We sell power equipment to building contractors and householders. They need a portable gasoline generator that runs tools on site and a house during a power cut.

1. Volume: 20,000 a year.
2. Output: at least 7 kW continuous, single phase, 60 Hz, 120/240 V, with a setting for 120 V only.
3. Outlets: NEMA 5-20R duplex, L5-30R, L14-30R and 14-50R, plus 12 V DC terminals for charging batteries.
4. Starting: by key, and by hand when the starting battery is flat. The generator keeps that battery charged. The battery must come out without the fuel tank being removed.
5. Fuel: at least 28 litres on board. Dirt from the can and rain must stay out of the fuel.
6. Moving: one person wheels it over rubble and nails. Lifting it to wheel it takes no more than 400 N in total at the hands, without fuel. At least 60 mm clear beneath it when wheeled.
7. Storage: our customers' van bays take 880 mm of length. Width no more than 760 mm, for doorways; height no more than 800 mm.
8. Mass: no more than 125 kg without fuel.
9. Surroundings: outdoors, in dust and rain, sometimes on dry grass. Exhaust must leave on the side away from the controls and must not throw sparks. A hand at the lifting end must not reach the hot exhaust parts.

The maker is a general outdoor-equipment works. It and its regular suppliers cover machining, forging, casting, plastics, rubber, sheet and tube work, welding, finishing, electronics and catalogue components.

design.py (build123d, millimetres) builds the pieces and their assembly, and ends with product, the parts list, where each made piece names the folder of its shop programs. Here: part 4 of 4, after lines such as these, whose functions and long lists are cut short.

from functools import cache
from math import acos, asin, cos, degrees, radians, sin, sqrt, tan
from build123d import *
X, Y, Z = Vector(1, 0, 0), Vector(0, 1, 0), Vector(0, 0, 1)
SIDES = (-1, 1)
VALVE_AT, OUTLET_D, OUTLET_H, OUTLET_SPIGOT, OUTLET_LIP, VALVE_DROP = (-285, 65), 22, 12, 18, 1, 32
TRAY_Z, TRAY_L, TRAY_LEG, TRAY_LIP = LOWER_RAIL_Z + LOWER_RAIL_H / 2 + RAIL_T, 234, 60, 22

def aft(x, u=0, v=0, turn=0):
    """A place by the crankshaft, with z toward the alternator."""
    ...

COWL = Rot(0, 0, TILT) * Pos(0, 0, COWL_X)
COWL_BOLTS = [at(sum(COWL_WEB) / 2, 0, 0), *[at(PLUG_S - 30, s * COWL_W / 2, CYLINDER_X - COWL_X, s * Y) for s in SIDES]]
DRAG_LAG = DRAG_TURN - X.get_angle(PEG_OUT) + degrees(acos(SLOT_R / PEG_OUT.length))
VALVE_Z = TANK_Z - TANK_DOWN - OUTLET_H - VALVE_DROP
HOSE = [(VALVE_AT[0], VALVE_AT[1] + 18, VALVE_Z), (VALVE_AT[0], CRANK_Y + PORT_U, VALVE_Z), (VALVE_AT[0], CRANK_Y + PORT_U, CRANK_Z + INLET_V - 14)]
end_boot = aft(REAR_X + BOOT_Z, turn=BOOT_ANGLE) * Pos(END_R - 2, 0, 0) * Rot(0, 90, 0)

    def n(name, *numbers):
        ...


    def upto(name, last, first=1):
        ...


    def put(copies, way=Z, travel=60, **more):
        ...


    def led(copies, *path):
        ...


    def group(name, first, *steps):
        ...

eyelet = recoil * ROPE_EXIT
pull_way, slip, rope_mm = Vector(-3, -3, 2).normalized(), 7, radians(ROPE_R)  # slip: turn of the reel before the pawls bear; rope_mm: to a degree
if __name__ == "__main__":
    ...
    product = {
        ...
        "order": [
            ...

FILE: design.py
            group("air stay", ["@Air stay-1"], put(["Stay cushion-1"], -X)),
            group("battery clamp", ["Battery clamp-1"], put(["Battery pad-3"], Y, 10), put(["Battery pad-4"], -Y, 10)),
            group("reel", ["Reel-1"], put(["Recoil spring-1"], -X, 20)),
            # The eyelet goes in straight and is flared with a punch; the reel is wound up before the rope is knotted in the grip
            group("recoil starter", ["Recoil housing-1"], put(["Reel post-1"], X), put(["Rope eyelet-1"], eyelet.z_axis.direction, in_place="opened"), put(["@reel"], X), put(upto("Pawl", 2), X), put(["Drag plate-1"], X),
                  put(["Wave washer-1"], X), put(["Reel washer-1"], X), put(["Reel bolt-1"], X), put(["Starter grip-1"], pull_way)),
            group("rotor", ["Rotor-1"], put(["Alternator fan-1"], -X), put(upto("Fan bolt", 3), -X), put(["Bearing inner ring-1", "Bearing outer ring-1"], X)),
            group("end cover", ["End cover-1"], put(["Boot-1"], end_boot.z_axis.direction, 20)),
            group("muffler", ["Muffler body-1"], put(["Baffle-1"], X, 160), put(["Muffler cap-1"], -X), put(["Muffler end-1"], X), put(["Exhaust pipe-1"], -X, 100), put(["Tail pipe-1"], Y),
                  put(["Exhaust flange-1"], -X), put(["Muffler stay-1"], -Y), put(upto("Shield boss", 4), Y), put(n("Shield boss", 5, 6), -Y)),
            group("rear bracket", ["Rear bracket-1"], put(["Creep ring-1"], X, 20)),
            group("power unit", ["Engine-1", "Crankshaft-1"], put(["Cooling fan-1"], -X), put(["Starter cup-1"], -X), put(["Flywheel nut-1"], -X, 80), put(["@fan housing"], -X, 130),
                  put(["@air stay"], -X), put(upto("Housing bolt", 4), -X, 120), put(["@recoil starter"], -X), put(upto("Recoil bolt", 3), -X),
                  put(["Cylinder shroud-1"], X, 200), *[put(n("Shroud bolt", k + 1), (aft(0) * COWL * seat).z_axis.direction, 30) for k, seat in enumerate(COWL_BOLTS)],
                  put(["@rotor"], X, 80), put(["Rotor washer-1"], X), put(["Rotor bolt-1"], X, 300), put(["Stator-1"], X, 260), put(["Stator cover-1"], X, 230), put(["@rear bracket"], X, 90),
                  put(upto("Tie bolt", 4), X, 240), led(["Brush holder-1"], Z * 16, X * 60), put(["Voltage regulator-1"], X), put(["Rectifier-1"], X),
                  put([*upto("Bracket bolt", 4), "Rectifier bolt-1"], X), put(["@end cover"], X), put(n("Bracket bolt", 5, 6), X), put(["Exhaust gasket-1"], X), put(["@muffler"], X, 350), put(upto("Exhaust nut", 2), X, 30), put(["Stay bolt-1"], X, 30), put(["Stay nut-1"], -X, 20),
                  put(["Heat shield-1"], Z, 220), put(["Spark arrester-1"], Y, 100), put(upto("Shield bolt", 4), Y), put(n("Shield bolt", 5, 6), -Y, 30)),

            group("tank top", ["Tank top-1"], put(["Filler neck-1"]), put(upto("Gauge weld nut", 2), -Z, 80)),
            group("tank bottom", ["Tank bottom-1"], put(["Tank outlet-1", "Earth tab-1"], -Z)),
            group("tank", ["@tank bottom"], put(["@tank top"]), put(upto("Cushion", 4)), put(upto("Tank collar", 4)), put(["Gauge gasket-1"]), put(["Fuel gauge-1"], Z, 130), put(upto("Gauge screw", 2))),
            group("vent", ["Cap baffle-1"], put(["Cap foam-1"])), group("cap", ["Fuel cap-1"], put(["@vent"], -Z), put(["Cap seal-1"], -Z)),
            group("strainer", ["Strainer mesh-1"], put(["Strainer-1"], -Z, 70)),

            group("case", ["Panel case-1"], put(upto("Case spacer", 4), -Y, 20), put(n("Boot", 2, 3), Y, 20), put(["Charger board-1", "Current sensor-1", "Neutral bar-1"], -Y, 110), put(upto("Case screw", 6), -Y, 110)),
            group("panel", ["Control panel-1"], put(["Key switch-1", "Key-1"], Y), put(["Breaker-1", "Breaker toggle-1"], Y),
                  put([*upto("Protector", 3), "Twin protector-1", "Locking outlet 120 V-1", "Duplex outlet-1", "Range outlet-1", "Locking outlet 240 V-1", "Earth stud-1"], Y),
                  put(["Key bezel-1", *upto("Protector nut", 4), *upto("Breaker screw", 4), *upto("Outlet screw", 8), "Earth nut-1"], -Y), put(["Earth nut-2"], -Y),
                  put(["Idle switch-1", "Idle rocker-1"], -Y), put(["Voltmeter-1", "Meter glass-1", "Needle-1"], -Y), put(["Selector-1", "Selector knob-1"], -Y, 90),
                  put(["Plus post-1", "Minus post-1"], -Y), put([*upto("Dial nut", 4), *upto("Post nut", 2)], Y)),
            *[group(f"wheel {k}", n("Hub", k), put(n("Rim half", 2 * k - 1), -s * Y, 100), put(n("Rim half", 2 * k), s * Y, 100), put(n("Tyre", k), s * Y, 80),
                    put(n("Bush", 2 * k - 1), -s * Y), put(n("Bush", 2 * k), s * Y)) for k, s in zip((1, 2), SIDES)],
            *[group(f"foot {k}", n("Foot", k), put(n("Foot plate", k)), put(n("Foot sole", k), -Z), put(n("Pad", k), -Z), put(n("Pad bolt", k), -Z), put(n("Pad nut", k), Z, 25)) for k in (1, 2)],
            *[group(f"handle {k}", n("Handle", k), put(n("Grip", k), X, 130), put(n("Friction washer", 2 * k - 1), -Y), put(n("Friction washer", 2 * k), Y)) for k in (1, 2)],

            {"put": ["@frame"]}, *[put(n("Rubber mount", k) + n("Mount stud", 2 * k - 1, 2 * k)) for k in (1, 2, 3, 4)], put(upto("Mount nut", 4), -Z),
            led(["@power unit"], Z * 30, -Y * 30, -X * 850), led(n("Mount nut", 5, 7), Z * 20, -Y * 200), led(n("Mount nut", 6, 8), Z * 20, Y * 200),
            put(["Intake gasket-1", "Breather tube-1"], -X), put(["Air case-1"], -X), put(upto("Intake collar", 3), -X), put([*upto("Intake nut", 2), "Air case bolt-1"], -X), put(["Air element-1"], -X), put(["Air cover-1"], -X),
            put(["Air clip-1"], Y, 10), put(["Air clip-2"], -Y, 10),
            put(["Tank pad-1"], Z, 30), led(["@tank"], Z * 1.5, X * 800), put(["@side member"], X), put(["Muffler guard-1", "Fuse holder-1"], X),
            put([*upto("Guard bolt", 5), "Earth bolt-1", "Fuse bolt-1"], X),
            *[led(n(name, k, k + 1), Z * 30, s * X * 50) for name in ("Tank washer", "Tank bolt") for k, s in zip((1, 3), SIDES)], put(["@strainer"], Z, 110), put(["@cap"]),
            put(["Fuel valve-1", "Valve lever-1"], -Z, 20), put(["Fuel hose-1"], in_place="threaded"), put(upto("Hose clip", 2), in_place="opened"),  # the hose, with its clips on it, is bent and pushed onto both spigots
            put(["@case"], -Y, 130), put(["@panel"], -Y, 100), put(["Side panel-1", "Battery guard-1"], -Y), put(upto("Panel bolt", 12), -Y),
            led(["Battery mat-1"], Z * 25, X * 100), led(["Battery pad-1"], X * 5, Z * 20, X * 100), led(["Battery pad-2"], -X * 5, Z * 20, X * 50),
            led(["Battery-1"], Z * TRAY_LIP, X * 100), led(["@battery clamp"], Z * 25, X * 100), led(upto("Battery bolt", 2), Z * 40, X * 100), led(["Terminal boot-1"], Z * 10, X * 50),
            *[step for k, s in zip((1, 2), SIDES) for step in (
                put(n("Frame cover", k), s * Y + Z), put(n("Cover bolt", 4 * k - 3, 4 * k - 1), s * Y), put(n("Cover bolt", 4 * k - 2, 4 * k)),
                put([f"@foot {k}"], -Z), put(n("Foot bolt", 2 * k - 1, 2 * k), Z, 30), led(n("Foot nut", 2 * k - 1, 2 * k), -Z * 15, -s * Y * 35, -Z * 150),
                put(n("Axle", k), s * Y, 200), put(n("Axle washer", 2 * k - 1), -s * Y, 30), put(n("Axle nut", 2 * k - 1), -s * Y, 30),
                put([f"@wheel {k}"], s * Y, 130), put(n("Axle washer", 2 * k), s * Y), put(n("Axle nut", 2 * k), s * Y),
                put([f"@handle {k}"], -Z), put(n("Handle bolt", k), s * Y), put(n("Handle nut", k), -s * Y, 30))],
        ],
        "show": [{"move": {"handle 1": 89, "handle 2": 89}, "seconds": 1},
                 {"move": {"pull": DRAG_LAG * rope_mm, "drag plate": -DRAG_LAG}, "seconds": 0.2}, {"move": {"pull": (DRAG_LAG + slip) * rope_mm}, "seconds": 0.1},
                 {"move": {"pull": (DRAG_LAG + slip + 360) * rope_mm, "crank": 360}, "seconds": 0.8}, {"move": {"pull": (slip + 360) * rope_mm, "drag plate": 0}, "seconds": 0.2},
                 {"move": {"pull": 0, "crank": 2160, "needle": 72}, "seconds": 1},
                 {"move": {"crank": 3600, "selector": 45}, "seconds": 0.8, "steady": True}, {"move": {"crank": 7200, "breaker": 44}, "seconds": 2, "steady": True}],
        "carries": [{"on": ["Tank bottom-1"], "newtons": 230}],
        "spec": {"volts": 240, "watts": 8000, "rpm": 3600, "use": "outdoor", "size": [None, 686, None], "grams": 100000, "hot": {"Muffler body-1": 400},
                 "loads": [{"on": f"Grip-{k}", "newtons": 200, "way": Z} for k in (1, 2)],
                 "flows": [{"of": "gasoline", "bar": 0.02, "in": [*VALVE_AT, VALVE_Z + 15], "out": Vector(HOSE[0]) + Y * 25, "open": {"fuel lever": 0}, "shut": {"fuel lever": 90}, "bore": 3}]},
    }
